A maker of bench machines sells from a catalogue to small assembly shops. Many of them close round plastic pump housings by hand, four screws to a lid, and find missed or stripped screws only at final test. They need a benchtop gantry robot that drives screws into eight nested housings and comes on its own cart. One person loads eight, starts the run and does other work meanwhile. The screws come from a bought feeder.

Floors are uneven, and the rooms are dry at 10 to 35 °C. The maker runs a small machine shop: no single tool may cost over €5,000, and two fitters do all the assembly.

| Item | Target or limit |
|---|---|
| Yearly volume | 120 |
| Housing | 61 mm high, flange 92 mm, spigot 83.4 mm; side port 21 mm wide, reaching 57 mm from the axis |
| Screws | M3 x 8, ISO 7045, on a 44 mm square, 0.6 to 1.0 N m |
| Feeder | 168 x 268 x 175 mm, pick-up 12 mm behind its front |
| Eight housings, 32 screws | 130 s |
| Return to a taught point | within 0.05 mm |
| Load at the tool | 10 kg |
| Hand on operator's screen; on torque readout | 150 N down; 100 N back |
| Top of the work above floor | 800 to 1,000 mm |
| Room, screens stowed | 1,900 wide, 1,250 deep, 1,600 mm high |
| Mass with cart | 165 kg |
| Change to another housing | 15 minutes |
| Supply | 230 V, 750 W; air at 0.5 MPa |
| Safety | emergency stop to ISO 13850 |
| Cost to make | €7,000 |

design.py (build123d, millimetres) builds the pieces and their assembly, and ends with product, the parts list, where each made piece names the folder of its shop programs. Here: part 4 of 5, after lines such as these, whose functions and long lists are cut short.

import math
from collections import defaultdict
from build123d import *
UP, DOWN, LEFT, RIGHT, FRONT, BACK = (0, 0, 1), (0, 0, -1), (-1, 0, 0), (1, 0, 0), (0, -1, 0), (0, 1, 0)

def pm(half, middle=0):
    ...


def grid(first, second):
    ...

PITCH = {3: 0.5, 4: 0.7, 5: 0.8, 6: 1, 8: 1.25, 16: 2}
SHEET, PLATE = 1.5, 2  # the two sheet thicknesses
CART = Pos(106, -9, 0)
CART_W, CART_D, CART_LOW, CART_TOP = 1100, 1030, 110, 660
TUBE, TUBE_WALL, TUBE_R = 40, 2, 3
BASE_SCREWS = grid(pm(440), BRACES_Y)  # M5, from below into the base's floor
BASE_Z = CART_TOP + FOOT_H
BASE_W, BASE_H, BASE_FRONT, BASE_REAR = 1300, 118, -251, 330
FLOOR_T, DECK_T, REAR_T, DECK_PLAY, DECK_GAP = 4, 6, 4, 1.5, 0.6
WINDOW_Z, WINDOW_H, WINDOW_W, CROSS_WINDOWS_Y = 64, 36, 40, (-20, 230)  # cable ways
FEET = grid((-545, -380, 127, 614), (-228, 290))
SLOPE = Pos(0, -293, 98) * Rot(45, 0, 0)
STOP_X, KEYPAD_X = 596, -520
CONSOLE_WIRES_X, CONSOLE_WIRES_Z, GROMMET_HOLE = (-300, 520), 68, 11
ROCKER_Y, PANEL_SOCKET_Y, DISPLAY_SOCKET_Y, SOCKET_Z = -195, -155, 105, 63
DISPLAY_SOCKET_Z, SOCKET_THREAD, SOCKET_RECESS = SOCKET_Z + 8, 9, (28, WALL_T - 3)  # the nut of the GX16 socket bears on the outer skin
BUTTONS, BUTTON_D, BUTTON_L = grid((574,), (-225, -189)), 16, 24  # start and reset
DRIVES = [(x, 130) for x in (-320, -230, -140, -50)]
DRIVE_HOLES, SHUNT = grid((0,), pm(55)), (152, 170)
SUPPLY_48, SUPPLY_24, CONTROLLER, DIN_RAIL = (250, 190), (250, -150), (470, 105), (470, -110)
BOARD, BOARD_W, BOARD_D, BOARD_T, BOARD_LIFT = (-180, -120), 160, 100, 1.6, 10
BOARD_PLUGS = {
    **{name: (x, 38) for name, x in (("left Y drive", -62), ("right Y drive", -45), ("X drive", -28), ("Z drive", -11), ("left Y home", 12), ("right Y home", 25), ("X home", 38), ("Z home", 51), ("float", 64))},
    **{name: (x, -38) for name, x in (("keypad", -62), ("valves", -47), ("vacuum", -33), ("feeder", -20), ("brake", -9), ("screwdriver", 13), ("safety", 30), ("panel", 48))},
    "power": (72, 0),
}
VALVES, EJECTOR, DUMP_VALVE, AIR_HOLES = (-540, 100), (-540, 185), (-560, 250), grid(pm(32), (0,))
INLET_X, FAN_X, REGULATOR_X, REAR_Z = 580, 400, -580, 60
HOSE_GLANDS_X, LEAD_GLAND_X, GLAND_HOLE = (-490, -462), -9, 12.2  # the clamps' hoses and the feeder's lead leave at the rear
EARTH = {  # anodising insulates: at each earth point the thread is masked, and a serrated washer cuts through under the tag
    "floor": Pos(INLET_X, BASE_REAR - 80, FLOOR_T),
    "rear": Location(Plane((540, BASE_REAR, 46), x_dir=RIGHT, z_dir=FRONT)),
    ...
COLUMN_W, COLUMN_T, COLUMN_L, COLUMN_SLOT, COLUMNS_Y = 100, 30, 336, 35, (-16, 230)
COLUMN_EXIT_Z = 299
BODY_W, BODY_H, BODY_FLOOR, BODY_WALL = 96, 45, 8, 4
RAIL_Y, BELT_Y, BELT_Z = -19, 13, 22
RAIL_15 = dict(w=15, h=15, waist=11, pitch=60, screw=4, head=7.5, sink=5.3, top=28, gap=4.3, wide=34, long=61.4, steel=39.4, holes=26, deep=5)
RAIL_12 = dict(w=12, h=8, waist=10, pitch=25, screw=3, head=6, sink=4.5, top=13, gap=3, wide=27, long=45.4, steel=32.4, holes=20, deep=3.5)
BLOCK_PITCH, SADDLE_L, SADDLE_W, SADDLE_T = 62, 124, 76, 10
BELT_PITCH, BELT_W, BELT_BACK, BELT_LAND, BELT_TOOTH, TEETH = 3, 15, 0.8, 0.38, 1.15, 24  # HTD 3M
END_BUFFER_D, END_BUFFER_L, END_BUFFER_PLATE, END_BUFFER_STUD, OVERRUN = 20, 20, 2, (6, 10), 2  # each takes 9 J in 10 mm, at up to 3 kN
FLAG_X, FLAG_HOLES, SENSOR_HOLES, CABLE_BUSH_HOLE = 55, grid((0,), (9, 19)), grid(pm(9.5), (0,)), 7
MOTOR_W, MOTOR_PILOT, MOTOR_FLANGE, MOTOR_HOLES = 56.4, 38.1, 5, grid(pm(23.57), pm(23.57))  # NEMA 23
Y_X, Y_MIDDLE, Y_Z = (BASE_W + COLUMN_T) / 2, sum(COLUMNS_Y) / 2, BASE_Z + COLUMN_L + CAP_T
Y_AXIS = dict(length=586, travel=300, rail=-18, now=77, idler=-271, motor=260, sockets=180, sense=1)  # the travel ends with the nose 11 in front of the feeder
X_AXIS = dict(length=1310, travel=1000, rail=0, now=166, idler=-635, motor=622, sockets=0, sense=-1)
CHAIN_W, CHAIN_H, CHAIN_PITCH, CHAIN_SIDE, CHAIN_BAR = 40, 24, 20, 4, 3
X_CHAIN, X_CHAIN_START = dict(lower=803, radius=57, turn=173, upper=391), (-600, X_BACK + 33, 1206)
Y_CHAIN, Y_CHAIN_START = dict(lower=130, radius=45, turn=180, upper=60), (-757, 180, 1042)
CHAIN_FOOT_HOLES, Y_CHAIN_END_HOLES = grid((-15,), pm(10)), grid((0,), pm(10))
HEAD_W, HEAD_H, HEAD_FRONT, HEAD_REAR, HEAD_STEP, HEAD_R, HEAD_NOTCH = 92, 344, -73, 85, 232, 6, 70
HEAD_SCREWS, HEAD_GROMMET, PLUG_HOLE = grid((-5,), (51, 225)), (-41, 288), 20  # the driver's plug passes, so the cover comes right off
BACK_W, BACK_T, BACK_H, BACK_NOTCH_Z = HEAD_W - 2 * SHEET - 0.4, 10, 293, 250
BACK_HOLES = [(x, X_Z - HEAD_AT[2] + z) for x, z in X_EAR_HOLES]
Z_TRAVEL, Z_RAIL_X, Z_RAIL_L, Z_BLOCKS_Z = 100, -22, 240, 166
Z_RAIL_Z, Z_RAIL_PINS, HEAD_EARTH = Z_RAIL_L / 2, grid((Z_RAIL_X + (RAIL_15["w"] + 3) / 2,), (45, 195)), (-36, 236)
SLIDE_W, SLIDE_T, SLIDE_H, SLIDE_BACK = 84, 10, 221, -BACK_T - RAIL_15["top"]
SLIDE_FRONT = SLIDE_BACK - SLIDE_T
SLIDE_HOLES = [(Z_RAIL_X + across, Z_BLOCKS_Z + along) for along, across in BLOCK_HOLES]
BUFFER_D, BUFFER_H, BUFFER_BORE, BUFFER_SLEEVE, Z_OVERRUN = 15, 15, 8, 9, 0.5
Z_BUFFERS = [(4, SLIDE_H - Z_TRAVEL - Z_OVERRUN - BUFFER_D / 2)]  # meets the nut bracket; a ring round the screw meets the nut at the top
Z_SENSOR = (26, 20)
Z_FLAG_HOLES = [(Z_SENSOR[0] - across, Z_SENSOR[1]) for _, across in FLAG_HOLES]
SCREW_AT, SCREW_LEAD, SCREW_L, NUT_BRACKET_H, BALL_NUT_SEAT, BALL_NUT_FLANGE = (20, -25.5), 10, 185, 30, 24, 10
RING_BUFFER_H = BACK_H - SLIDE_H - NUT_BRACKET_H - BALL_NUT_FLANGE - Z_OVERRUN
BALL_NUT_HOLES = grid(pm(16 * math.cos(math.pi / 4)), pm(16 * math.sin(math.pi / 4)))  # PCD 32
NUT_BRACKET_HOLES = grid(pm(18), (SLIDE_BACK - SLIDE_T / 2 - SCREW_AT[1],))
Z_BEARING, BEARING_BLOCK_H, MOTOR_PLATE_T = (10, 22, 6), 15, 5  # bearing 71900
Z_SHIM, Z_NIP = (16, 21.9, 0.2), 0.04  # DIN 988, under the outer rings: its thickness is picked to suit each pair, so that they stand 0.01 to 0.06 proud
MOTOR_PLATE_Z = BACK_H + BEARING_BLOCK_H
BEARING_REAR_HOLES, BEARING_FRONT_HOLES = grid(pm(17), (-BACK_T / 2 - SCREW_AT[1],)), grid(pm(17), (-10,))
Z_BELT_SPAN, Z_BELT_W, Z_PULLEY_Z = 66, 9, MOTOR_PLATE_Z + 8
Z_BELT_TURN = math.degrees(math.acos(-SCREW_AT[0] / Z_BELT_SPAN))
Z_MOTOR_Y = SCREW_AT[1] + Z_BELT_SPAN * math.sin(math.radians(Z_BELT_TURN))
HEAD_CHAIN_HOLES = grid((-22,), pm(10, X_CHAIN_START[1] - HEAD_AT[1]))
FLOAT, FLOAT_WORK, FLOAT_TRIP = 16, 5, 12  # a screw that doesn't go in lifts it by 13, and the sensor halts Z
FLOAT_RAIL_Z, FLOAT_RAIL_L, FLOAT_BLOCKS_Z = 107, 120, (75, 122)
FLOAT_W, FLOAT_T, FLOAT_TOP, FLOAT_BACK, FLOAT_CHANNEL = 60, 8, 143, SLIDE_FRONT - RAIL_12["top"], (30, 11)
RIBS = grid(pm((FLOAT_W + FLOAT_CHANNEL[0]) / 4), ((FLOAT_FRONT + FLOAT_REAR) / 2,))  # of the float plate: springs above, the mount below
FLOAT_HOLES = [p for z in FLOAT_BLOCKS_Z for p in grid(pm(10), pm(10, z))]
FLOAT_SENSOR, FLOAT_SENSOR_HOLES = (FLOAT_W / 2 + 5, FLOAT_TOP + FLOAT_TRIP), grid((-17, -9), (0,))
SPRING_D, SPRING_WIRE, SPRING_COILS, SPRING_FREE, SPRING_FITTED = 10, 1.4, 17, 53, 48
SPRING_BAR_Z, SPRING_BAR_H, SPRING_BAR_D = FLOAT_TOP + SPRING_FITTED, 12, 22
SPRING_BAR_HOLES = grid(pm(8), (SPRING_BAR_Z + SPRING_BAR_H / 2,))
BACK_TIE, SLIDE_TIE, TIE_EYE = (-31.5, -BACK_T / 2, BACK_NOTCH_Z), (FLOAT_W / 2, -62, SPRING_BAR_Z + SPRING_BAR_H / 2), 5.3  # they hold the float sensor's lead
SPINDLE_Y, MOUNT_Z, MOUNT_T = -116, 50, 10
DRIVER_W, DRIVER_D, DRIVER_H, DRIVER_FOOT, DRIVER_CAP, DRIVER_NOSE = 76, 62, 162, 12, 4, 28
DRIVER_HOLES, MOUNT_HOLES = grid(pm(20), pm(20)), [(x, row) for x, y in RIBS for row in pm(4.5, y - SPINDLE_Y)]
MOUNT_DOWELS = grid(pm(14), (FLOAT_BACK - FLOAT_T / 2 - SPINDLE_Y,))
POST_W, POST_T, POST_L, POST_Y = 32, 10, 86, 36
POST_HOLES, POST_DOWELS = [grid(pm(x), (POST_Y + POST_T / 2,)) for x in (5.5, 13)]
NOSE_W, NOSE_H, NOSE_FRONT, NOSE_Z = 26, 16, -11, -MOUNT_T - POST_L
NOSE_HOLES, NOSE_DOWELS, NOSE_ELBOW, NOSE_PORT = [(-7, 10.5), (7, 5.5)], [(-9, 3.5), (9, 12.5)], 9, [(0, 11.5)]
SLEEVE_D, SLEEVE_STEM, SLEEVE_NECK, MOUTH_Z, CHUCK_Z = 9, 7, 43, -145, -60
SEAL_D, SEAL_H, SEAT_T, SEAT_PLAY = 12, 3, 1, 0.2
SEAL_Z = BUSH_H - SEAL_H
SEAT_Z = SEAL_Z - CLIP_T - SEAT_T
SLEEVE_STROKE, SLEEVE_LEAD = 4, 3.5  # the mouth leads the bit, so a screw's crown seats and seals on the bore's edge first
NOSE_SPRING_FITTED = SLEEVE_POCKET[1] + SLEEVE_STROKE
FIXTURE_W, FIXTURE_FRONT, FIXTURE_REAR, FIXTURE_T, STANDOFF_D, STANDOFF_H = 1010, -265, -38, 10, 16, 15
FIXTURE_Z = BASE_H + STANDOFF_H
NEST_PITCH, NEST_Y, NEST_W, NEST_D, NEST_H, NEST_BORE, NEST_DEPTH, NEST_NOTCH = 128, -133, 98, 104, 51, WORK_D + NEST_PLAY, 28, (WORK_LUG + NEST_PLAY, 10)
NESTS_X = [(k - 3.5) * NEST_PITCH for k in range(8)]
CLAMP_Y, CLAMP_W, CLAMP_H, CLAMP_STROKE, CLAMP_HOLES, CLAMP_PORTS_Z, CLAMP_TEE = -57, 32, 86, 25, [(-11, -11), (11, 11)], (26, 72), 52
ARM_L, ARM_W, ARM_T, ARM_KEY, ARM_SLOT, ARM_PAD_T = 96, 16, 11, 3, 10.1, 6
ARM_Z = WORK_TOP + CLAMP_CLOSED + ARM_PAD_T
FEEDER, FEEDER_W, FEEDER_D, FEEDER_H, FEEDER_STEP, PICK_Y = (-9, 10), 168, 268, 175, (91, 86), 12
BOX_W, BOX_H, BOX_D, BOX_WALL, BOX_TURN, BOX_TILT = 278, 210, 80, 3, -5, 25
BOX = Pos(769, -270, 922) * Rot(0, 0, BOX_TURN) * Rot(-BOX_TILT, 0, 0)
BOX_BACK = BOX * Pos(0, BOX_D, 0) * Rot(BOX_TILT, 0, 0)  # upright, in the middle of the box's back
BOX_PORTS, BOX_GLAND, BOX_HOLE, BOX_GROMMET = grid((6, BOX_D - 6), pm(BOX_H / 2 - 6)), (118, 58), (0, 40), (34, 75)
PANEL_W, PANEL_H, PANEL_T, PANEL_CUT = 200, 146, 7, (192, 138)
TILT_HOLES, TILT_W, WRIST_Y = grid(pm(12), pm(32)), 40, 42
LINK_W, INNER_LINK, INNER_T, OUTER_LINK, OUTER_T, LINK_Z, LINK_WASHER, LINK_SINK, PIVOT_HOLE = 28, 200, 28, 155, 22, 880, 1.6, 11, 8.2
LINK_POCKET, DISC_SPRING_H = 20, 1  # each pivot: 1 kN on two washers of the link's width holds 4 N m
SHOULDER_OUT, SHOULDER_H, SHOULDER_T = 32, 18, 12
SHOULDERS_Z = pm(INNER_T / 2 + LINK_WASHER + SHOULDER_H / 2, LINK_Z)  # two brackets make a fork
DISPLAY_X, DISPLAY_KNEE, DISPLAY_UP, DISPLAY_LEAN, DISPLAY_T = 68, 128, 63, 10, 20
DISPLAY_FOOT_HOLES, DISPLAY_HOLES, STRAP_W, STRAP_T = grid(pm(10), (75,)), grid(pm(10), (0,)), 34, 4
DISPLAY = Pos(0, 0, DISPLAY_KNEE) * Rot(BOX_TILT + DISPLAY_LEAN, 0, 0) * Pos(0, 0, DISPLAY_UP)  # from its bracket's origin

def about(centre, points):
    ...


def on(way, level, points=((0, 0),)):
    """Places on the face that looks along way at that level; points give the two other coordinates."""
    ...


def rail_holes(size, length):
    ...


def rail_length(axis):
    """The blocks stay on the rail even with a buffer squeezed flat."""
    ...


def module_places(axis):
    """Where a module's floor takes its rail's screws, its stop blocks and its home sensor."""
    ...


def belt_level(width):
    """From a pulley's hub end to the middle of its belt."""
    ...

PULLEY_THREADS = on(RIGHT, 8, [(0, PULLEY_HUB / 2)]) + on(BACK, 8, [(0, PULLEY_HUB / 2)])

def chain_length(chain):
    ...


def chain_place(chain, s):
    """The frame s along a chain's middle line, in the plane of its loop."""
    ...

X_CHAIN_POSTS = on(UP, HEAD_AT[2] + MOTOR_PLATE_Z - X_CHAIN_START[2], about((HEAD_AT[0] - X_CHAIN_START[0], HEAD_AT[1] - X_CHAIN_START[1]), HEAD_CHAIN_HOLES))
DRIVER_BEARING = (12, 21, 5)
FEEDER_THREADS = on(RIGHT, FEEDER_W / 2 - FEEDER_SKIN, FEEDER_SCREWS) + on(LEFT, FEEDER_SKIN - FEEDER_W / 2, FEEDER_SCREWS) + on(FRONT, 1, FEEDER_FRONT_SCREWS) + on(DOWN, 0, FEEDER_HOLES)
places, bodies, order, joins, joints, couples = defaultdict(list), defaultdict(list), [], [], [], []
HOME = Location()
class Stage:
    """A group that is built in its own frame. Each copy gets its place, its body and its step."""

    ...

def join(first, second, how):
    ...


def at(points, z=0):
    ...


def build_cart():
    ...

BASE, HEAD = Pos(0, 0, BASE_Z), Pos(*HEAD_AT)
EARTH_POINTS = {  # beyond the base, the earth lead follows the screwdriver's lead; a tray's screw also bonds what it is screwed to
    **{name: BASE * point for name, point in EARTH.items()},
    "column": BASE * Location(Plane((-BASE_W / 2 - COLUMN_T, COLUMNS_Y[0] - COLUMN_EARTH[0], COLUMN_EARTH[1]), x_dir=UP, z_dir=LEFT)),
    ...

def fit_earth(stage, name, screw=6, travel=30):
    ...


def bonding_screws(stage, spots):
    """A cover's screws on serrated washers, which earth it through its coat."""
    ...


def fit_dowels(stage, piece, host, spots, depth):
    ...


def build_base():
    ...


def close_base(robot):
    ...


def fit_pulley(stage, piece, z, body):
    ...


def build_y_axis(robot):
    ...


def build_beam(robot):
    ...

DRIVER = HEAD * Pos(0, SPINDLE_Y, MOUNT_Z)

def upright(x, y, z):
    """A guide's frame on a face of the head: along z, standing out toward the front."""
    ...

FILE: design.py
def build_head(robot):
    head = robot.within(HEAD, "head")
    head.joint("Z", "slide", (Z_RAIL_X, -BACK_T - 10, Z_BLOCKS_Z), UP, "slide", range=[-Z_TRAVEL, 0])
    back = head.put("Back plate", way=FRONT)
    head.screw("Cap", 5, 16, on(FRONT, 5.5 - BACK_T, BACK_HOLES))
    fit_earth(head, "head")
    fit_dowels(head, "Small dowel", back, on(FRONT, -BACK_T, Z_RAIL_PINS), 9)
    head.put("Z rail", [upright(Z_RAIL_X, -BACK_T, Z_RAIL_Z)], FRONT)
    head.screw("Cap", 4, 16, on(FRONT, RAIL_15["sink"] - RAIL_15["h"] - BACK_T, [(Z_RAIL_X, Z_RAIL_Z + z) for z in rail_holes(RAIL_15, Z_RAIL_L)]))
    for z in pm(BLOCK_PITCH / 2, Z_BLOCKS_Z):
        head.put("Z block", [upright(Z_RAIL_X, -BACK_T, z)], UP, Z_RAIL_L, "slide")
    head.fasten("Buffer", on(FRONT, -BACK_T, Z_BUFFERS))
    head.also("Buffer sleeve", on(FRONT, -BACK_T, Z_BUFFERS))
    head.screw("Cap", 4, 16, on(FRONT, -BACK_T - BUFFER_SLEEVE, Z_BUFFERS))
    sensor = head.within(upright(Z_SENSOR[0], -BACK_T, Z_SENSOR[1]))
    sensor.put("Home sensor")
    sensor.screw("Pan", 3, 10, on(UP, 4, SENSOR_HOLES))

    plate = Stage("Z slide", HEAD, "slide")
    plate.put("Z slide", [Pos(0, SLIDE_BACK)])
    plate.put("Sensor flag", [upright(Z_SENSOR[0], SLIDE_BACK, Z_SENSOR[1])], BACK)
    plate.screw("Pan", 3, 8, on(BACK, SLIDE_BACK + PLATE, Z_FLAG_HOLES))
    head.mount(plate, FRONT)
    slide = head.within(HOME, "slide")
    slide.screw("Cap", 4, 10, on(FRONT, SLIDE_FRONT + 4.5, SLIDE_HOLES))

    nut = slide.within(Pos(*SCREW_AT, SLIDE_H + NUT_BRACKET_H))
    nut.put("Nut bracket", [Pos(0, 0, -NUT_BRACKET_H)])
    nut.screw("Cap", 4, 40, on(UP, 0, NUT_BRACKET_HOLES))
    top = head.within(Pos(*SCREW_AT, MOTOR_PLATE_Z))
    shaft = top.within(Rot(0, 0, Z_BELT_TURN + 180), "Z screw")
    nut.put("Ball nut", travel=SCREW_L + 20)
    shaft.also("Ball screw", [Pos(0, 0, -2 * Z_BEARING[2])])
    nut.screw("Cap", 4, 20, on(UP, BALL_NUT_FLANGE, BALL_NUT_HOLES))
    ring = top.put("Ring buffer", [Pos(0, 0, -BEARING_BLOCK_H - RING_BUFFER_H)])
    join(ring, top.put("Bearing block", [Pos(0, 0, -BEARING_BLOCK_H)]), "glue")
    top.put("Bearing shim", [Pos(0, 0, -2 * Z_BEARING[2] - Z_SHIM[2])])
    for k in (2, 1):
        top.put("Screw bearing outer", [Pos(0, 0, -k * Z_BEARING[2])])
        shaft.also("Screw bearing inner", [Pos(0, 0, -k * Z_BEARING[2])])
    shaft.put("Shim ring")
    shaft.put("Lock nut M10", [Pos(0, 0, 2)])
    top.joint("Z screw", "hinge", (0, 0, -Z_BEARING[2]), UP)
    drive = Stage("Z motor", HEAD * Pos(0, 0, MOTOR_PLATE_Z), "head")
    drive.put("Motor plate")
    rotor = drive.within(Pos(0, Z_MOTOR_Y) * Rot(0, 0, Z_BELT_TURN))
    drive.put("Z motor", [Pos(0, Z_MOTOR_Y) * Rot(0, 0, 90)], DOWN)
    rotor.also("Z motor shaft", body="Z rotor")
    bolts = about((0, Z_MOTOR_Y), MOTOR_HOLES)
    drive.put("Washer M4", at(bolts, MOTOR_PLATE_T))
    drive.screw("Cap", 4, 20, on(UP, MOTOR_PLATE_T + 0.8, bolts))
    drive.fasten("Insert nut M4", on(DOWN, -MOTOR_FLANGE, bolts), 110)
    first = fit_pulley(rotor, "Narrow pulley", Z_PULLEY_Z - MOTOR_PLATE_Z, "Z rotor")
    rotor.joint("Z rotor", "hinge", (0, 0, 0), UP)
    head.mount(drive)
    top.screw("Cap", 5, 30, on(UP, MOTOR_PLATE_T, BEARING_REAR_HOLES))
    top.screw("Cap", 4, 16, on(UP, MOTOR_PLATE_T, BEARING_FRONT_HOLES))
    second = fit_pulley(shaft, "Narrow pulley", Z_PULLEY_Z - MOTOR_PLATE_Z, "Z screw")
    head.put("Z belt", [Pos(*SCREW_AT, Z_PULLEY_Z + belt_level(Z_BELT_W)) * Rot(0, 0, Z_BELT_TURN)], in_place="wound")  # a closed belt, laid over the pulleys with the motor slid in
    couples.append({"follows": "Z screw", "drive": "Z", "ratio": -360 / SCREW_LEAD, "between": ["Ball screw-1", "Ball nut-1"], "unit": True})
    couples.append({"follows": "Z rotor", "drive": "Z screw", "between": [first, second], "belt": "Z belt-1"})

    slide.joint("float", "slide", (0, SLIDE_FRONT - 6, sum(FLOAT_BLOCKS_Z) / 2), UP, "driver", range=[0, FLOAT])
    slide.put("Float rail", [upright(0, SLIDE_FRONT, FLOAT_RAIL_Z)], FRONT)
    slide.screw("Cap", 3, 10, on(FRONT, SLIDE_FRONT + RAIL_12["sink"] - RAIL_12["h"], [(0, FLOAT_RAIL_Z + z) for z in rail_holes(RAIL_12, FLOAT_RAIL_L)]))
    carrier = head.within(HOME, "driver")
    for z in FLOAT_BLOCKS_Z[::-1]:
        carrier.put("Float block", [upright(0, SLIDE_FRONT, z)], DOWN, 160)
    carrier.put("Float plate", way=FRONT)
    carrier.screw("Cap", 3, 8, on(FRONT, FLOAT_BACK - 5, FLOAT_HOLES))
    bar = slide.put("Spring bar", [Pos(0, SLIDE_FRONT, SPRING_BAR_Z)], FRONT)
    slide.screw("Cap", 4, 25, on(FRONT, SLIDE_FRONT - SPRING_BAR_D + 4.5, SPRING_BAR_HOLES))
    slide.put("Float spring", at(RIBS, FLOAT_TOP), FRONT)
    carrier.put("Shoulder screw", at(RIBS, SPRING_BAR_Z + SPRING_BAR_H), travel=75)
    sensor = slide.within(upright(FLOAT_SENSOR[0], SLIDE_FRONT, FLOAT_SENSOR[1]))
    sensor.put("Float sensor")
    sensor.screw("Pan", 3, 16, on(UP, 10, FLOAT_SENSOR_HOLES))
    join(head.put("Tie mount", [upright(*BACK_TIE)], FRONT), back, "glue")
    join(slide.put("Tie mount", [Pos(*SLIDE_TIE)], RIGHT, 30), bar, "glue")
    head.mount(build_driver(), path=[[0, 0, -8], [0, -150, 0]])
    robot.within(DRIVER, "driver").screw("Cap", 4, 16, on(DOWN, 4.5 - MOUNT_T, MOUNT_HOLES))

    cover = Stage("head cover", HEAD, "head")
    shell = cover.put("Head cover")
    side = cover.put("Head side", way=LEFT)
    join(side, shell, "weld")  # TIG, ground flush
    join(cover.put("Head lid"), shell + side, "weld")
    join(cover.fasten("Grommet", on(LEFT, -HEAD_W / 2, [HEAD_GROMMET])), side, "snap")
    head.mount(cover, UP, HEAD_H + 20)
    bonding_screws(head, on(LEFT, -HEAD_W / 2, HEAD_SCREWS))
    head.screw("Pan", 4, 8, on(RIGHT, HEAD_W / 2, HEAD_SCREWS))


def build_driver():
    driver = Stage("screwdriver", DRIVER, "driver")
    mount = driver.put("Driver mount")
    fit_dowels(driver, "Small dowel", mount, on(UP, 0, MOUNT_DOWELS), 7)
    fit_dowels(driver, "Small dowel", mount, on(DOWN, -MOUNT_T, POST_DOWELS), 7)
    post = driver.put("Nose post", [Pos(0, POST_Y, NOSE_Z)], DOWN)
    driver.screw("Cap", 5, 16, on(UP, -5.5, POST_HOLES))
    fit_dowels(driver, "Small dowel", post, on(FRONT, POST_Y, about((0, NOSE_Z), NOSE_DOWELS)), 7)
    nose = driver.within(Pos(0, 0, NOSE_Z))
    nose.put("Nose bracket", way=FRONT)
    nose.screw("Cap", 4, 16, on(BACK, POST_Y + POST_T - 4.5, NOSE_HOLES))
    nose.put("Nose fitting", [Pos(-NOSE_W / 2, *NOSE_PORT[0])], LEFT)
    driver.put("Driver foot")
    for name in ("nose", "sleeve", "cap", "motor", "board", "socket", "plug"):
        driver.also("Driver " + name)
    driver.also("Driver bearing", at([(0, 0)], -35) + at([(0, 0)], DRIVER_FOOT - DRIVER_BEARING[2]))
    spindle = driver.also("Driver spindle", body="spindle")
    driver.screw("Cap", 4, 16, on(DOWN, -MOUNT_T, DRIVER_HOLES))
    driver.joint("spindle", "hinge", (0, 0, 20), DOWN)
    join(driver.put("Bit", way=DOWN, body="spindle"), spindle, "snap")  # the chuck's sprung ball
    nozzle = Stage("nozzle", nose.frame, "driver")
    bush = nozzle.put("Nose bush")
    nozzle.put("Suction sleeve", [Pos(0, 0, MOUTH_Z - NOSE_Z)], body="sleeve")
    nozzle.put("Nose spring", [Pos(0, 0, SEAT_Z - NOSE_SPRING_FITTED)])
    nozzle.put("Spring seat", [Pos(0, 0, SEAT_Z)])
    join(nozzle.put("Seat circlip", [Pos(0, 0, SEAT_Z + SEAT_T)]), bush, "snap")
    join(nozzle.put("Bit seal", [Pos(0, 0, SEAL_Z)]), bush, "press")
    nozzle.joint("sleeve", "slide", (0, 0, SEAT_Z / 2), UP, range=[0, SLEEVE_STROKE])
    driver.mount(nozzle, DOWN, 90)
    nose.screw("Set", 3, 6, on(RIGHT, NOSE_W / 2, NOSE_PORT))
    return driver


def lay_chains(robot):
    for piece, frame, body, carried in (("Y chain", Pos(*Y_CHAIN_START) * Rot(0, 0, 90), "frame", "beam"), ("X chain", Pos(*X_CHAIN_START), "beam", "head")):
        chain = robot.within(frame, body)
        chain.put(piece, in_place="threaded")
        chain.also(piece + " end", body=carried)
        chain.screw("Flat", 4, 12, on(UP, CHAIN_BAR - CHAIN_H / 2, CHAIN_FOOT_HOLES))
        chain.fasten("Insert nut M4", on(DOWN, -CHAIN_H / 2 - SHEET, CHAIN_FOOT_HOLES), 10)
    end = robot.within(Pos(*Y_CHAIN_START) * Rot(0, 0, 90) * Pos(0, 0, 2 * Y_CHAIN["radius"] - CHAIN_H / 2), "beam")
    end.screw("Flat", 4, 12, on(UP, CHAIN_BAR, Y_CHAIN_END_HOLES))
    end.fasten("Insert nut M4", on(DOWN, -PLATE, Y_CHAIN_END_HOLES), 7)
    robot.within(HEAD, "head").screw("Cap", 4, 16, on(UP, MOTOR_PLATE_Z + MOTOR_PLATE_T, HEAD_CHAIN_HOLES))


# The screen's arm: shoulder on the column, elbow, wrist behind the box
SHOULDER = Vector(BASE_W / 2 + COLUMN_T + SHOULDER_OUT, COLUMNS_Y[0], LINK_Z)
WRIST = Vector(*tuple((BOX_BACK * Pos(0, WRIST_Y)).position)[:2], LINK_Z)
ARM_SPAN = (WRIST - SHOULDER).length
SHOULDER_ANGLE = math.degrees(math.acos((INNER_LINK**2 + ARM_SPAN**2 - OUTER_LINK**2) / (2 * INNER_LINK * ARM_SPAN)))
ELBOW = SHOULDER + (WRIST - SHOULDER).normalized().rotate(Axis.Z, SHOULDER_ANGLE) * INNER_LINK
INNER_ARM = Location(Plane(SHOULDER, x_dir=ELBOW - SHOULDER, z_dir=UP))
ARM_TIE = INNER_ARM * Pos(INNER_LINK - 35, 0)
ARM_RANGES = [-17.5, 109.5], [-6.5, 245.5], [-12, 46]
DISPLAY_BRACKET = BOX * Pos(DISPLAY_X, BOX_D)
TIE_MOUNT, FERRITE, FERRITE_L = Pos(BASE_W / 2 + COLUMN_T, -22, 732), Pos(744, -170, 666) * Rot(0, -11, 0), 30


def fit_pivot(stage, centre, way, level, length):
    """A bolt from that side, on a disc spring that keeps the washers squeezed, and its lock nut."""
    other = tuple(-v for v in way)
    stage.fasten("Disc spring", on(way, way[2] * level, [centre]), 20)
    stage.screw("Cap", 8, length, on(way, way[2] * (level + DISC_SPRING_H), [centre]))
    stage.fasten("Insert nut M8", on(other, other[2] * level, [centre]), 15)

def build_screens(robot):
    wall = robot.within(Pos(BASE_W / 2 + COLUMN_T, COLUMNS_Y[0]))
    wall.put("Arm bracket", [Pos(0, 0, z) for z in SHOULDERS_Z], RIGHT)
    wall.screw("Cap", 6, 25, on(RIGHT, SHOULDER_T, grid(pm(COLUMN_SLOT), SHOULDERS_Z)))  # drawn tight once the pivot is set
    inner = robot.within(INNER_ARM)
    gap = INNER_T / 2 + LINK_WASHER
    link = inner.put("Inner link", [Pos(0, 0, -INNER_T / 2)], RIGHT, 40, "inner arm")
    washers = inner.put("Arm washer", [Pos(0, 0, -gap), Pos(0, 0, INNER_T / 2)], RIGHT, 40)
    fit_pivot(inner, (0, 0), DOWN, gap + SHOULDER_H, 80)
    inner.joint("screen shoulder", "hinge", (0, 0, 0), UP, "inner arm", range=ARM_RANGES[0], holds_by=washers[:1] + link)

    box = Stage("screen box", BOX, "screen")
    shell = box.put("Screen box")
    join(box.fasten("Panel grommet", on(BACK, BOX_D, [BOX_GROMMET])), shell, "snap")
    tilt = box.put("Tilt head", [Pos(0, BOX_D) * Rot(BOX_TILT, 0, 0)], BACK)
    box.screw("Cap", 5, 12, on(FRONT, BOX_D - BOX_WALL, TILT_HOLES))
    box.fasten("Gland", on(DOWN, -BOX_H / 2, [BOX_GLAND]))
    box.fasten("Gland nut", on(UP, BOX_WALL - BOX_H / 2, [BOX_GLAND]))
    panel = box.within(Rot(90, 0, 0))
    case = panel.put("Touch panel")
    join(panel.also("Touch glass", [Pos(0, 2, PANEL_T - 1)]), case, "glue")
    for turn in (0, 180):
        clip = panel.within(Rot(0, 0, turn))
        join(clip.put("Panel clamp", path=[clip.way((0, 8, 0)), clip.way((BOX_W, 0, 0))]), case, "snap")
    bracket = Stage("display", DISPLAY_BRACKET, "screen")
    bracket.put("Display bracket")
    display = bracket.within(DISPLAY)
    display.put("Driver display", way=FRONT)
    display.also("Display glass", [Pos(1, 1.5 - DISPLAY_T, 6) * Rot(90, 0, 0)])
    display.also("Display button", [Pos(46, -DISPLAY_T, -46) * Rot(90, 0, 0)])
    display.screw("Pan", 4, 10, on(BACK, STRAP_T, DISPLAY_HOLES))
    box.mount(bracket, BACK)
    box.screw("Pan", 4, 12, on(BACK, BOX_D + STRAP_T, about((DISPLAY_X, 0), DISPLAY_FOOT_HOLES)))
    box.fasten("Nut M4", on(FRONT, BOX_D - BOX_WALL, about((DISPLAY_X, 0), DISPLAY_FOOT_HOLES)), 10)
    for turn, way, x in zip((180, 0), (LEFT, RIGHT), pm(BOX_W / 2)):
        box.put("Box end", [Rot(0, turn, 0) * Pos(BOX_W / 2 - PLATE, 0)], way)
        box.screw("Pan", 4, 12, on(way, x, BOX_PORTS))

    outer = robot.within(Location(Plane(WRIST, x_dir=ELBOW - WRIST, z_dir=UP)), "outer arm")
    pivots = grid((0, OUTER_LINK), (0,))
    outer.put("Arm washer", at(pivots[1:], -gap), DOWN, 30)
    outer.put("Outer link", [Pos(OUTER_LINK, 0, -gap) * Rot(0, 180, 0)], DOWN, 30)
    outer.put("Arm washer", at(pivots[:1], -gap), UP, 30)
    robot.mount(box, FRONT)
    washers = outer.put("Arm washer", at(pivots, INNER_T / 2), UP, 10)
    outer.put("Outer link", [Pos(0, 0, gap)], RIGHT, 200)
    for pivot, way in zip(pivots, (DOWN, UP)):
        fit_pivot(outer, pivot, way, gap + OUTER_T - LINK_SINK, 65)
    inner.within(HOME, "inner arm").joint("screen elbow", "hinge", (INNER_LINK, 0, 0), UP, "outer arm", range=ARM_RANGES[1], holds_by=washers[1:] + link)
    outer.joint("screen wrist", "hinge", (0, 0, 0), UP, "screen", range=ARM_RANGES[2], holds_by=washers[:1] + tilt)
    join(robot.put("Cable tie", [ARM_TIE], body="inner arm", in_place="tied"), link, "tie")
    join(robot.put("Tie mount", [TIE_MOUNT], RIGHT, 30), ["Column-3"], "glue")
    robot.put("Ferrite", [FERRITE], in_place="threaded")  # comes moulded on the panel's lead


def build_robot():
    build_cart()
    robot = Stage(None)
    cart = robot.within(CART)
    cart.put("Base spacer", at(BASE_SCREWS, CART_TOP))
    robot.mount(build_base())
    cart.fasten("Cap screw M5x25", on(DOWN, CART_TOP - SHEET - TUBE_WALL, BASE_SCREWS), 2 * TUBE)
    join([f"Rubber foot-{k + 1}" for k, (x, _) in enumerate(FEET) if x > CART.position.X - CART_W / 2], ["Cart top-1"], "rests")
    build_y_axis(robot)
    build_beam(robot)
    build_head(robot)
    lay_chains(robot)
    close_base(robot)
    build_screens(robot)
    spots = at(grid(NESTS_X, (NEST_Y,)), BASE_Z + FIXTURE_Z + FIXTURE_T)
    for k, housing in enumerate(robot.put("Work housing", spots, travel=40)):
        join([housing], [f"Nest-{k + 1}"], "rests")
    robot.also("Work screws", spots)


def copies(piece, shape):
    return [place * shape for place in places[piece]]


# ---------------------------------------------------------------- what is made and what is bought

SILVER, WHITE, GREY = "anodised aluminium", "white paint", "#c8cad2 paint"
MADE = {
    ("mild steel S235", WHITE): ["Cart leg", "Cart long rail", "Cart brace", "Cart side rail", "Cart top", "Foot plug", "Castor pad"],
    ("aluminium 6063-T6", SILVER): ["Left wall", "Right wall", "Cross wall", "Console", "Corner angle", "Column", "Y body", "X body", "Y cover", "Y yoke", "X yoke", "Beam tube", "Screen box"],
    ("aluminium 6061-T6", SILVER): ["Floor", "Deck", "Rear panel", "Column cap", "X end cap", "Saddle", "Belt anchor", "Tension block", "Pulley bracket", "Beam bar", "Back plate", "Z slide", "Nut bracket", "Bearing block", "Motor plate", "Float plate", "Spring bar",
                                    "Driver mount", "Nose post", "Nose bracket", "Standoff", "Feeder post", "Feeder plate", "Clamp arm", "Tilt head", "Inner link", "Outer link", "Arm bracket"],
    ("aluminium 5052-H32", SILVER): ["Console end", "X cover", "X chain tray", "Y chain tray", "Box end", "Hatch"],
    ("aluminium 6061-T6", "black anodised"): ["Fixture plate", "Stop block"],
    ("steel DC01", GREY): ["Head cover", "Head side", "Head lid"],
    ("steel DC01", "zinc steel"): ["Sensor flag", "Chain bracket"],
    ("structural steel S355", "black paint"): ["Display bracket"],
    ("stainless steel 304", "stainless steel"): ["Y end cap"],
    ("stainless steel 303", "stainless steel"): ["Idler post"],
    ("stainless steel 420", "stainless steel"): ["Suction sleeve"],
    ("FR4", "green plastic"): ["Motion board"],
    ("spring steel", "steel"): ["Float spring", "Nose spring"],
    ("brass C360", "nickel"): ["Nose bush"],
    ("acetal (POM)", "#e8d2a8 plastic"): ["Nest"],  # it doesn't swell, so the bore keeps its fit
    ("rubber NBR", "#b8b09c rubber"): ["Clamp pad"],
}


def threads(spots, size, depth, male=False, pitch=None):
    return [{"male": male, "d": size, "pitch": pitch or PITCH[size], "from": list(spot.position), "to": list((spot * Pos(0, 0, -depth)).position)} for spot in spots]


def unit(name, *parts):
    """The pieces of one bought unit: (piece, material, finish, grams) and its threads, if any."""
    return {p[0]: {"bought": name, "material": p[1], "finish": p[2], "grams": p[3], **({"threads": p[4]} if p[4:] else {})} for p in parts}


def guide(name, size, length, kg_a_metre, grams):
    holes = threads(on(UP, size["top"], grid(pm(size["holes"] / 2), pm(size["holes"] / 2))), size["screw"], size["deep"])
    return unit(f"profile rail and carriage {size['w']}, {length} long", (name + " rail", "bearing steel", "ground steel", round(kg_a_metre * length)), (name + " block", "bearing steel", "ground steel", grams, holes))


def piece_list():
    steel, alu, black, zinc = "steel", "aluminium", "black plastic", "zinc steel"
    pieces = {name: {"folder": name.lower().replace(" ", "_"), "material": material, "finish": finish} for (material, finish), names in MADE.items() for name in names}
    standards = {"Cap screw": "ISO4762", "Pan screw": "ISO7045", "Flat screw": "ISO10642", "Set screw": "ISO4026", "Nut": "ISO4032", "Insert nut": "ISO10511", "Washer": "ISO7089"}
    for name in places:
        kind, _, size = name.rpartition(" ")
        if kind in standards and size.startswith("M"):
            pieces[name] = {"bought": f"{standards[kind]} {size}", **({"finish": "blackened steel"} if kind == "Cap screw" else {})}
    dowels = (("Small dowel", "ISO2338 3x12"), ("Dowel", "ISO2338 4x16"), ("Cap dowel", "ISO2338 4x24"), ("Fixture dowel", "ISO2338 6x30"))
    bearings = [(f"{name} bearing {ring}", f"BEARING {size}") for name, size in (("Idler", 688), ("Pulley", 608)) for ring in ("inner", "outer")]
    for name, standard in (("Lock nut M10", "ISO4035 M10x1"), *dowels, *bearings):
        pieces[name] = {"bought": standard}
    stepper = "NEMA 23 closed-loop stepper motor with 4000-count encoder, 48 V"
    units = [
        unit("machine foot with domed nylon base 80, stud M16, 800 kg", ("Foot base", "PA6", black, 90), ("Foot stud", steel, zinc, 190, threads(on(UP, 143), 16, 97, True))),
        unit("swivel castor 75 x 30 nylon, plate 82 x 70, 90 kg", ("Castor plate", steel, zinc, 150), ("Castor fork", steel, zinc, 220), ("Castor wheel", "PA6", "#d8c48c plastic", 100), ("Braked castor fork", steel, zinc, 260)),
        unit("rubber foot 46 x 16 with steel washer, screw hole M4, 50 kg", ("Rubber foot", "rubber", "black rubber", 30)),
        unit("steel spacer sleeve 5.5 x 16 x 16", ("Base spacer", steel, zinc, 22)),
        unit("T-slot nut with spring ball for profile, slot 6, M6", ("Slot nut", steel, zinc, 5, threads(on(RIGHT, -0.5), 6, 5.9))),
        guide("Y", RAIL_15, rail_length(Y_AXIS), 1.45, 180),
        guide("X", RAIL_15, rail_length(X_AXIS), 1.45, 180),
        guide("Z", RAIL_15, Z_RAIL_L, 1.45, 180),
        guide("Float", RAIL_12, FLOAT_RAIL_L, 0.65, 54),
        unit(stepper + ", 2.8 A, 1.2 N m, shaft 8 x 42", ("Y motor", steel, "black paint", 760), ("Y motor shaft", steel, "ground steel", 32)),
        unit(stepper + ", 2.8 A, 1.9 N m, shaft 8 x 42", ("X motor", steel, "black paint", 1100), ("X motor shaft", steel, "ground steel", 32)),
        unit(stepper + ", 2.8 A, 1.2 N m, with power-off brake 24 V 1 N m", ("Z motor", steel, "black paint", 1050), ("Z motor shaft", steel, "ground steel", 25)),
        unit("timing pulley HTD 3M, 24 teeth, 15 mm belt, bore 8", ("Wide pulley", alu, alu, 19, threads(PULLEY_THREADS, 4, 4))),
        unit("timing pulley HTD 3M, 24 teeth, 9 mm belt, bore 8", ("Narrow pulley", alu, alu, 14, threads(PULLEY_THREADS, 4, 4))),
        unit("toothed idler pulley HTD 3M, 24 teeth, 15 mm belt, bored 16 from both sides", ("Idler", alu, alu, 10)),
        unit("toothed clamp plate HTD 3M, 15 mm belt", ("Belt clamp", alu, alu, 11)),
        unit("ball screw and nut 12 x 10, thread 185 long, C7", ("Ball screw", "bearing steel", "bright steel", 175, threads(on(UP, 20), 10, 7, True, 1)), ("Ball nut", "bearing steel", "grey steel", 137)),
        unit("angular contact ball bearing 71900, 10 x 22 x 6, sealed", ("Screw bearing inner", "bearing steel", steel, 3), ("Screw bearing outer", "bearing steel", steel, 7)),
        unit("bearing spacer 8.1 x 10 x 9", ("Idler spacer", steel, steel, 2)),
        unit("shim ring 10 x 14 x 2", ("Shim ring", steel, steel, 1.2)),
        unit("shim ring DIN 988, 16 x 22, picked from 0.1 to 0.5 thick", ("Bearing shim", steel, steel, 0.3)),
        unit("shoulder screw 6 x 60, M5, 12.9", ("Shoulder screw", steel, "blackened steel", 17, threads(on(UP, -SPRING_FITTED - SPRING_BAR_H), 5, 9.5, True))),
        unit("rubber buffer 15 x 15 on a bonded steel sleeve, screw hole M4", ("Buffer", "rubber", "black rubber", 2.3), ("Buffer sleeve", steel, zinc, 2.5)),
        unit("polyurethane buffer 20 x 20 for 9 J in 10 mm at up to 3 kN, on a steel plate with stud M6 x 10", ("End buffer", "rubber", "black rubber", 7), ("End buffer stud", steel, zinc, 7, threads(on(UP, 0), *END_BUFFER_STUD, True))),
        unit("rubber ring buffer 13 x 24 for a ball screw", ("Ring buffer", "rubber", "black rubber", 12)),
        unit("nylon thrust washer 8.4 x 28 x 1.6", ("Arm washer", "PA6", "white plastic", 1)),
        unit("disc spring DIN 2093 A, 16 x 8.2 x 0.9, 1010 N", ("Disc spring", "spring steel", "blackened steel", 1)),
        unit("large washer DIN 9021 M4, 4.3 x 12 x 1", ("Spring seat", steel, zinc, 0.8)),
        unit("bore circlip DIN 472 12 x 1, groove 12.5 x 1.1", ("Seat circlip", "spring steel", "blackened steel", 0.4)),
        unit("inductive proximity sensor 8 x 10 x 25, side sensing 2.5 mm on all metals, 24 V", ("Float sensor", "PBT", black, 5)),
        unit("slotted optical home sensor, 5 mm gap, 24 V", ("Home sensor", "PBT", black, 3)),
        unit("energy chain 18 x 32 inside, pitch 20, R57, with end connectors", ("X chain", "PA6-GF30", black, 670), ("X chain end", "PA6-GF30", black, 15, threads(X_CHAIN_POSTS, 4, 12.5))),
        unit("energy chain 18 x 32 inside, pitch 20, R45, with end connectors", ("Y chain", "PA6-GF30", black, 170), ("Y chain end", "PA6-GF30", black, 15)),
        unit("servo motor screwdriver 200 W, 0.5 to 1.8 N m, 3000 rpm",
             ("Driver sleeve", alu, "#1676c4 paint", 290), ("Driver foot", alu, "black paint", 140, threads(on(DOWN, 0, DRIVER_HOLES), 4, 9)), ("Driver cap", alu, "black paint", 50),
             ("Driver nose", steel, "bright steel", 115), ("Driver motor", steel, "black paint", 620), ("Driver board", "FR4", "green plastic", 12), ("Driver bearing", "bearing steel", steel, 6),
             ("Driver spindle", steel, "bright steel", 380), ("Driver socket", "brass", "chrome", 15), ("Driver plug", "PA6", black, 15)),
        unit("screwdriver bit PH1, 6.35 hexagon, 4 x 100", ("Bit", "tool steel", "grey steel", 16)),
        unit("shaft seal 4 x 12 x 3, NBR", ("Bit seal", "rubber NBR", "black rubber", 0.3)),
        unit("miniature push-in elbow M5 for 4 mm tube", ("Nose fitting", "brass", "chrome", 5, threads(on(RIGHT, 4), 5, 4, True))),
        unit("rubber grommet, 11 mm hole, 3 mm panel", ("Panel grommet", "rubber", "black rubber", 1)),
        unit("push-in rubber grommet bush, 7 mm hole", ("Cable bush", "rubber", "black rubber", 0.4)),
        unit("ferrite sleeve 16 x 30, moulded on its cable", ("Ferrite", "ferrite", black, 20)),
        unit("self-adhesive cable tie mount 14 x 14, with tie", ("Tie mount", "PA6", "white plastic", 0.6)),
        unit("cable tie 2.5 x 150", ("Cable tie", "PA6", "white plastic", 0.4)),
        unit("blanking plug for push-in fittings, 6 mm", ("Blanking plug", "PA6", black, 0.6)),
        unit("split rubber grommet, 20 mm hole, bore 7, 1.5 mm panel", ("Grommet", "rubber", "black rubber", 2)),
        unit("rubber grommet strip for a 3 mm panel, cut to 142", ("Edge grommet", "rubber", "black rubber", 3)),
        *[unit(f"pneumatic swing clamp cylinder 20 x 25, 90 degrees {hand.lower()}, with throttles", (hand + " clamp cylinder", alu, "black paint", 200, threads(on(DOWN, 0, CLAMP_HOLES), 4, 10)),
               (hand + " clamp piston", alu, alu, 6), (hand + " clamp rod", steel, "chrome", 38, threads(on(UP, ARM_Z + ARM_KEY), 6, 12))) for hand in ("Left", "Right")],
        unit("turntable screw feeder M1 to M5, 24 V 10 W",
             ("Feeder body", steel, "#c4c6cc paint", 2300, threads(FEEDER_THREADS, 4, 9)), ("Feeder side", "ABS", black, 120), ("Feeder rail", steel, "stainless steel", 400),
             ("Feeder lid", "PC", "grey plastic", 50), ("Feeder panel", "PET", "#1c4fa8 plastic", 3), ("Feeder counter", "PC", "#30302c plastic", 1)),
        unit("emergency stop button 22 mm with yellow collar, 38 mm head, 2 NC", ("Stop body", "PA6", "#f0a020 plastic", 14), ("Stop head", "PA6", "#e03c3c plastic", 14), ("Stop contacts", "PA6", "grey plastic", 32)),
        unit("membrane keypad with display, 16 keys, 5 V, self-adhesive", ("Keypad", "ABS", "#e8a23c plastic", 35), ("Keypad film", "PET", "#2c3038 plastic", 4), ("Keypad keys", "PET", "#4a8fe0 plastic", 2), ("Keypad window", "PC", "#8c9494 plastic", 1)),
        unit("rocker switch 34 x 25, 2-pole, 16 A, 230 V", ("Rocker switch", "PA6", black, 18)),
        unit("flat metal push button 16 mm, 1 NO, 24 V, with plug", ("Push button", steel, "stainless steel", 16, threads(on(UP, 0), BUTTON_D, 16, True, 1)), ("Push button nut", "brass", "chrome", 4, threads(on(UP, 4), BUTTON_D, 4, pitch=1))),
        unit("snap-in data socket with keyed plug, RS232 and 24 V", ("Panel socket", "PA6", "grey plastic", 8), ("Panel plug", "PVC", black, 18)),
        unit("circular connector GX16, 6 pins, with plug", ("Display socket", "zinc", "chrome", 25, threads(on(UP, 0), 16, SOCKET_THREAD, True, 1)), ("Display socket nut", "brass", "chrome", 4, threads(on(UP, 4), 16, 4, pitch=1))),
        unit("cable gland M12 x 1.5, nylon", ("Gland", "PA6", black, 3, threads(on(UP, 0), 12, 8, True, 1.5)), ("Gland nut", "PA6", black, 1, threads(on(UP, 4), 12, 4, pitch=1.5))),
        unit("7 inch touch panel 800 x 480, 24 V 8 W", ("Touch panel", "ABS", "#3c3e48 plastic", 480), ("Touch glass", "glass", "#8490b4 plastic", 20)),
        unit("fixing clip for a touch panel", ("Panel clamp", "PA6", black, 15)),
        unit("screwdriver torque display 5 inch, 24 V 4 W", ("Driver display", "ABS", black, 260, threads(on(BACK, 0, DISPLAY_HOLES), 4, 8)), ("Display glass", "glass", "#2c2836 plastic", 10), ("Display button", "ABS", "red plastic", 0.2)),
        unit("closed-loop stepper drive 24 to 70 V, 5 A", ("Stepper drive", alu, "black paint", 280)),
        unit("braking shunt regulator for a 48 V rail, clamps at 52 V, 200 W peak", ("Braking shunt", alu, alu, 130)),
        unit("switching power supply with mounting feet, 115 or 230 V to 48 V, 350 W", ("Motor supply", alu, alu, 760)),
        unit("switching power supply with mounting feet, 115 or 230 V to 24 V, 108 W", ("Logic supply", alu, alu, 340)),
        unit("screwdriver servo controller 110 to 230 V, 200 W", ("Driver controller", alu, "dark grey paint", 900)),
        unit("nylon spacer sleeve 3.2 x 6 x 10", ("Board spacer", "PA6", "white plastic", 0.2)),
        unit("DIN rail 35 x 7.5, 200 long", ("DIN rail", steel, zinc, 70)),
        unit("safety relay, two channels, three NO contacts, monitored reset, 24 V, DIN rail", ("Safety relay", "PA6", "yellow plastic", 170)),
        unit("contactor 9 A, coil 24 V, DIN rail", ("Contactor", "PA6", "grey plastic", 230)),
        unit("row of ten terminals 2.5 mm2, DIN rail", ("Terminal row", "PA6", "grey plastic", 90)),
        unit("IEC C14 inlet with fuse and line filter, 250 V 10 A", ("Mains inlet", "PA6", black, 70)),
        unit("serrated lock washer M4, DIN 6798 A", ("Serrated washer", steel, zinc, 0.2)),
        unit("ring terminal M4, protective earth", ("Earth tag", "copper", "tin", 1)),
        unit("axial fan 60 x 60 x 15, 24 V 2 W", ("Fan", "PBT", black, 35)),
        unit("air filter regulator G1/4, 0.05 to 0.8 MPa", ("Filter regulator", alu, "grey paint", 220)),
        unit("manifold with two solenoid valves 5/2, 24 V 3 W", ("Valve block", alu, alu, 380)),
        unit("solenoid exhaust valve 3/2, normally closed, 24 V 3 W", ("Dump valve", alu, alu, 160)),
        unit("vacuum ejector with pressure switch, 24 V", ("Ejector", alu, "dark grey paint", 140)),
    ]
    for entry in units:
        pieces.update(entry)
    for name, span, width in (("Y", Y_AXIS["motor"] - Y_AXIS["idler"], BELT_W), ("X", X_AXIS["motor"] - X_AXIS["idler"], BELT_W), ("Z", Z_BELT_SPAN, Z_BELT_W)):
        length = 2 * span + TEETH * BELT_PITCH
        pieces[name + " belt"] = {"bought": f"timing belt round-tooth 3 mm, {width} wide, steel cords, {length} long", "material": "rubber", "finish": "black rubber", "grams": round(length * width / 400), "flexible": True}
    for name, entry in unit("workpiece: round plastic case with a side port", ("Work housing", "PP", black, 120), ("Work screws", steel, zinc, 8)).items():
        pieces[name] = {**entry, "prop": True}
    return pieces


# ---------------------------------------------------------------- cables and hoses

BEND = 3.1  # bend radius, in diameters
GREEN_YELLOW = "#9cc83c plastic"
FLOOR_Z, DUCT_Z, EXIT_Z = BASE_Z + FLOOR_T, BASE_Z + WINDOW_Z, BASE_Z + COLUMN_EXIT_Z


def laid(body, corners, d):
    """Points of a cable that runs straight from corner to corner and bends round each."""
    corners = [Vector(c) for c in corners]
    ways = [(b - a).normalized() for a, b in zip(corners, corners[1:])]
    points = [(corners[0], ways[0])]
    for corner, before, after in zip(corners[1:], ways, ways[1:]):
        reach = BEND * d * math.tan(math.radians(before.get_angle(after)) / 2)
        if reach > 0.01:
            points += [(corner - before * reach, before), (corner + after * reach, after)]
    return [[body, list(p), list(way)] for p, way in points + [(corners[-1], ways[-1])]]


def draped(body, points):
    """A free curve through all but the first and the last of the points."""
    points = [Vector(p) for p in points]
    return [[body, list(b), list(((b - a).normalized() + (c - b).normalized()).normalized())] for a, b, c in zip(points, points[1:], points[2:])]


def beside(corners, offset):
    """The corners of one cable in a flat bundle, from those of its middle line."""
    corners, offset = [Vector(c) for c in corners], Vector(offset)
    ways = [(b - a).normalized() for a, b in zip(corners, corners[1:])]
    lane = [corners[0] + offset]
    for corner, before, after in zip(corners[1:], ways, ways[1:]):
        mitre = -offset.dot(after) / (1 + before.dot(after))
        lane.append(corner + offset + before * mitre)
        offset += (before + after) * mitre
    return lane + [corners[-1] + offset]


def in_chain(chain, frame, fixed, moving, across, up, last):
    """Through an energy chain, up to that length on its upper run."""
    arc = chain_length(chain) - chain["lower"] - chain["upper"]
    stations = [(fixed, 0), (fixed, chain["lower"]), (moving, chain["lower"] + arc / 2), (moving, chain["lower"] + arc), (moving, chain["lower"] + arc + last)]
    planes = [(body, Plane(frame * Plane.XZ.location * chain_place(chain, s) * Pos(0, up, across))) for body, s in stations]
    return [[body, list(plane.origin), list(plane.x_dir)] for body, plane in planes]


def seen_from(frame, points):
    return [(frame * Pos(*p)).position for p in points]


def bridge(start, z, *rest):
    """Up from a terminal, level at z through the places given, and down on the other terminal."""
    return [start, *[(p[0], p[1], z) for p in (start, *rest)], rest[-1]]


def board_plug(name):
    return (*about(BOARD, [BOARD_PLUGS[name]])[0], FLOOR_Z + BOARD_LIFT + BOARD_T)


def drive_plug(k, kind):
    return (DRIVES[k][0] + 32, DRIVES[k][1] + {"motor": 34, "brake": 22, "power": 8, "encoder": -12, "step": -34}[kind], FLOOR_Z + 20)


def din_terminal(x, y, height):
    return (DIN_RAIL[0] + x, DIN_RAIL[1] + y, FLOOR_Z + height)


def earth_tag(name):
    return (EARTH_POINTS[name] * Pos(12, 0, 1.8)).position


def cable(d, through, finish="black rubber"):
    return {"d": d, "finish": finish, "through": through}


def base_wiring():
    row_front, row_rear = [[din_terminal(-72 + 9 * k, y, 31.2) for k in range(6)] for y in pm(18)]
    motor_supply, logic_supply = [[(x - 39 + 13 * k, y + out, FLOOR_Z + 16) for k in range(7)] for (x, y), out in ((SUPPLY_48, -101), (SUPPLY_24, 58))]
    contactor_in, contactor_out = [[din_terminal(x, y, 42.9) for x in (-4, 10, 24)] for y in pm(22)]
    wall_x, socket_z, inlet = BASE_W / 2, BASE_Z + SOCKET_Z, Vector(INLET_X, BASE_REAR + REAR_T - 50, BASE_Z + REAR_Z)
    (near, far), console_z = CROSS_WINDOWS_Y, BASE_Z + CONSOLE_WIRES_Z
    front_y, low_z, relay_x = CONTROLLER[1] - 60, FLOOR_Z + 18, DIN_RAIL[0] + 55

    def from_board(name, z, *rest):
        return bridge(board_plug(name), z, *rest)[:-1]

    mains = [
        [inlet + (6, 0, 8), (INLET_X + 6, ROCKER_Y + 5, inlet.Z + 8), (wall_x - 26, ROCKER_Y + 5, inlet.Z + 8)],
        bridge(row_front[0], socket_z - 6, (row_front[0][0], ROCKER_Y - 5), (wall_x - 26, ROCKER_Y - 5))[:-1],
        bridge(row_rear[0], 734, logic_supply[6]),
        bridge(row_front[2], 746, contactor_in[0]),
        bridge(contactor_out[0], 764, motor_supply[6]),
        bridge(contactor_out[1], 744, (CONTROLLER[0] + 10, -40, low_z)) + [(CONTROLLER[0] + 10, front_y, low_z)],
    ]
    floor, rear, console, deck, deck_lead, *walls, wall = map(earth_tag, EARTH)
    earth = [
        [inlet + (10, 0, -8), (floor.X - 2, floor.Y, inlet.Z - 8), floor - (2, 0, 0)],
        bridge(row_rear[5], 722, (row_rear[5][0], -56), (floor.X + 2, -56), tuple(floor + (2, 0, 0))),
        bridge(row_rear[4], rear.Z, (row_rear[4][0], -50), (rear.X, -50), tuple(rear))[:-1],
        bridge(row_rear[3], wall.Z, (row_rear[3][0], -50), (606, -50), (606, wall.Y), tuple(wall))[:-1],
        bridge(row_front[3], console.Z, (console.X, -200), tuple(console))[:-1],
        bridge(tuple(deck), 760, tuple(deck_lead)),
        [rear, (rear.X, wall.Y, rear.Z), walls[-1]],
    ]
    earth += [[a, a + (22, 0, 0), a + (22, -20, 0), b + (22, -20, 0), b + (22, 0, 0), b] for a, b in zip(walls, walls[1:])]
    power = [bridge(logic_supply[3], 742, (logic_supply[3][0], -56), (row_rear[2][0], -56), row_rear[2]), bridge(logic_supply[0], 744, (logic_supply[0][0], near - 36), (board_plug("power")[0], near - 36), board_plug("power"))]
    power += [bridge(motor_supply[k], 752, (motor_supply[k][0], far - 26 - 6 * k), (drive_plug(k, "power")[0] + 40, far - 26 - 6 * k), drive_plug(k, "power")) for k in range(4)]
    power.append(bridge(motor_supply[4], 736, (SHUNT[0], SHUNT[1] - 40, FLOOR_Z + 30)))
    signals = [bridge(board_plug(name + " drive"), 722, drive_plug(k, "step")) for k, name in enumerate(("left Y", "right Y", "X", "Z"))]
    signals += [
        bridge(row_front[4], 760, din_terminal(49, -38, 59.8)),
        bridge(contactor_out[2], 777, din_terminal(58, 38, 59.8)),
        seen_from(BASE * SLOPE, [(STOP_X - 19, 0, -30)]) + [(CONSOLE_WIRES_X[1], -274, console_z), (CONSOLE_WIRES_X[1], -238, console_z), (relay_x, -200, 715), (relay_x, DIN_RAIL[1] - 45, 715)],
        from_board("safety", 728, (60, -158), (60, near - 26), (relay_x, near - 26), (relay_x, DIN_RAIL[1] + 45)),
        from_board("screwdriver", 734, (68, -158), (68, near), (380, near)) + [(420, near, 714), (420, front_y, 714)],
        from_board("panel", 751, (76, -158), (76, near - 10), (560, near - 10)) + [(600, near - 10, socket_z), (600, PANEL_SOCKET_Y, socket_z), (wall_x - 24, PANEL_SOCKET_Y, socket_z)],
        [(CONTROLLER[0] + 75, DISPLAY_SOCKET_Y, 705), (562, DISPLAY_SOCKET_Y, 705), (562, DISPLAY_SOCKET_Y, socket_z + 12), (wall_x - SOCKET_THREAD, DISPLAY_SOCKET_Y, socket_z + 12)],
        from_board("valves", 726, (-350, -158), (-350, near - 40), (-470, near - 40), (-470, VALVES[1]), (VALVES[0] + 20, VALVES[1])),
        from_board("feeder", inlet.Z, (LEAD_GLAND_X, 40), (LEAD_GLAND_X, BASE_REAR + 32)) + [(LEAD_GLAND_X, BASE_REAR + 32, 890), (FEEDER[0], FEEDER[1] + FEEDER_D, 890)],
        [(x, y, 737) for x, y in ((relay_x + 6, DIN_RAIL[1] + 45), (relay_x + 6, near + 18), (-440, near + 18))] + [(x, DUMP_VALVE[1], 718) for x in (-440, DUMP_VALVE[0] + 20)],
    ]
    thin = [
        from_board("keypad", console_z, (CONSOLE_WIRES_X[0], -210), (CONSOLE_WIRES_X[0], -272), (KEYPAD_X + 60, -272)) + seen_from(BASE * SLOPE, [(KEYPAD_X, 0, -24), (KEYPAD_X, 0, -9)]),
        from_board("vacuum", 750, (-340, -158), (-340, near - 32), (-455, near - 32), (-455, 100)) + [(-455, EJECTOR[1], 722), (EJECTOR[0] + 24, EJECTOR[1], 722)],
        bridge(board_plug("brake"), 760, drive_plug(3, "brake")),
        bridge(logic_supply[1], 712, (logic_supply[1][0], 20), (340, 20), (340, BASE_REAR - 8), (FAN_X - 30, BASE_REAR - 8))[:-1],
    ]
    for (x, y), lane in zip(BUTTONS, pm(4)):  # each lead lies in a loop, so that it is plugged with the deck drawn forward
        thin.append(bridge((x, y, BASE_Z + BASE_H - BUTTON_L), FLOOR_Z + 12 + lane, (340, y), (340, -168), (relay_x + lane, -168), (relay_x + lane, DIN_RAIL[1] - 45))[:-1])
    groups = ((6, mains, "grey plastic"), (3, earth, GREEN_YELLOW), (5, power, "red plastic"), (4, signals, "black rubber"), (3, thin, "black rubber"))
    return [cable(d, laid("frame", corners, d), finish) for d, runs, finish in groups for corners in runs]


def air_hoses():
    port_z, tee_y, stub = FLOOR_Z + 12, CLAMP_Y + CLAMP_TEE, BASE_REAR + REAR_T - 18
    (dump_x, dump_y), rear_z, over_z = DUMP_VALVE, BASE_Z + REAR_Z, BASE_Z + BASE_H + 12
    runs = [
        [(REGULATOR_X, stub, rear_z), (REGULATOR_X, stub - 16, rear_z), (dump_x - 12, dump_y + 28, port_z), (dump_x - 12, dump_y + 13, port_z)],
        [(dump_x - 20, dump_y, port_z), (-605, dump_y, port_z), (-605, VALVES[1], port_z), (VALVES[0] - 26, VALVES[1], port_z)],
        [(VALVES[0], VALVES[1] + 28, port_z), (EJECTOR[0], EJECTOR[1] - 15, port_z)],
    ]
    for x, y, height in zip(HOSE_GLANDS_X, pm(-12, VALVES[1]), CLAMP_PORTS_Z):
        z = BASE_Z + FIXTURE_Z + FIXTURE_T + height
        inside = [(VALVES[0] + 26, y, port_z), (x, y, port_z), (x, 255, port_z), (x, 305, rear_z)]
        outside = [(x, BASE_REAR + 38, rear_z), (x, BASE_REAR + 38, over_z), (x, 120, over_z), (-520, 40, z), (NESTS_X[0] - 50, tee_y, z), (NESTS_X[0] - 6, tee_y, z)]
        runs.append(inside + outside)
        runs += [[(a + 6, tee_y, z), (b - 6, tee_y, z)] for a, b in zip(NESTS_X, NESTS_X[1:])]
    return [cable(6, laid("frame", corners, 6), "black plastic") for corners in runs]


def y_motor_leads():
    """Up the rear columns to each side's motor, encoder and home sensor."""
    leads, motor_y = [], Y_MIDDLE + Y_AXIS["motor"]
    for k, (name, side) in enumerate((("left Y", -1), ("right Y", 1))):
        x, out = side * Y_X - BELT_Y, side * (Y_X + 34)
        ends = (
            (5, 12, drive_plug(k, "motor"), [(x, motor_y - 54, Y_Z - 48), (x, motor_y - 36, Y_Z - 48)]),
            (4, 5, drive_plug(k, "encoder"), [(x, motor_y - 52, Y_Z - 63), (x, motor_y - MOTOR_W / 2, Y_Z - 63)]),
            (3, -1, board_plug(name + " home"), [(x, Y_MIDDLE + module_places(Y_AXIS)[2][0], z) for z in (Y_Z - 24, Y_Z + BODY_FLOOR)]),
        )
        for d, lane, start, end in ends:
            y, turn_x = COLUMNS_Y[1] + lane, out + side * (12 - lane) * 0.8
            climb = bridge(start, DUCT_Z + 4 * side, (start[0] - lane + 12, y), (side * Y_X, y, EXIT_Z))
            leads.append(cable(d, laid("frame", climb + [(turn_x, y, EXIT_Z), (turn_x, COLUMNS_Y[1] + 58, EXIT_Z)] + end, d)))
    return leads
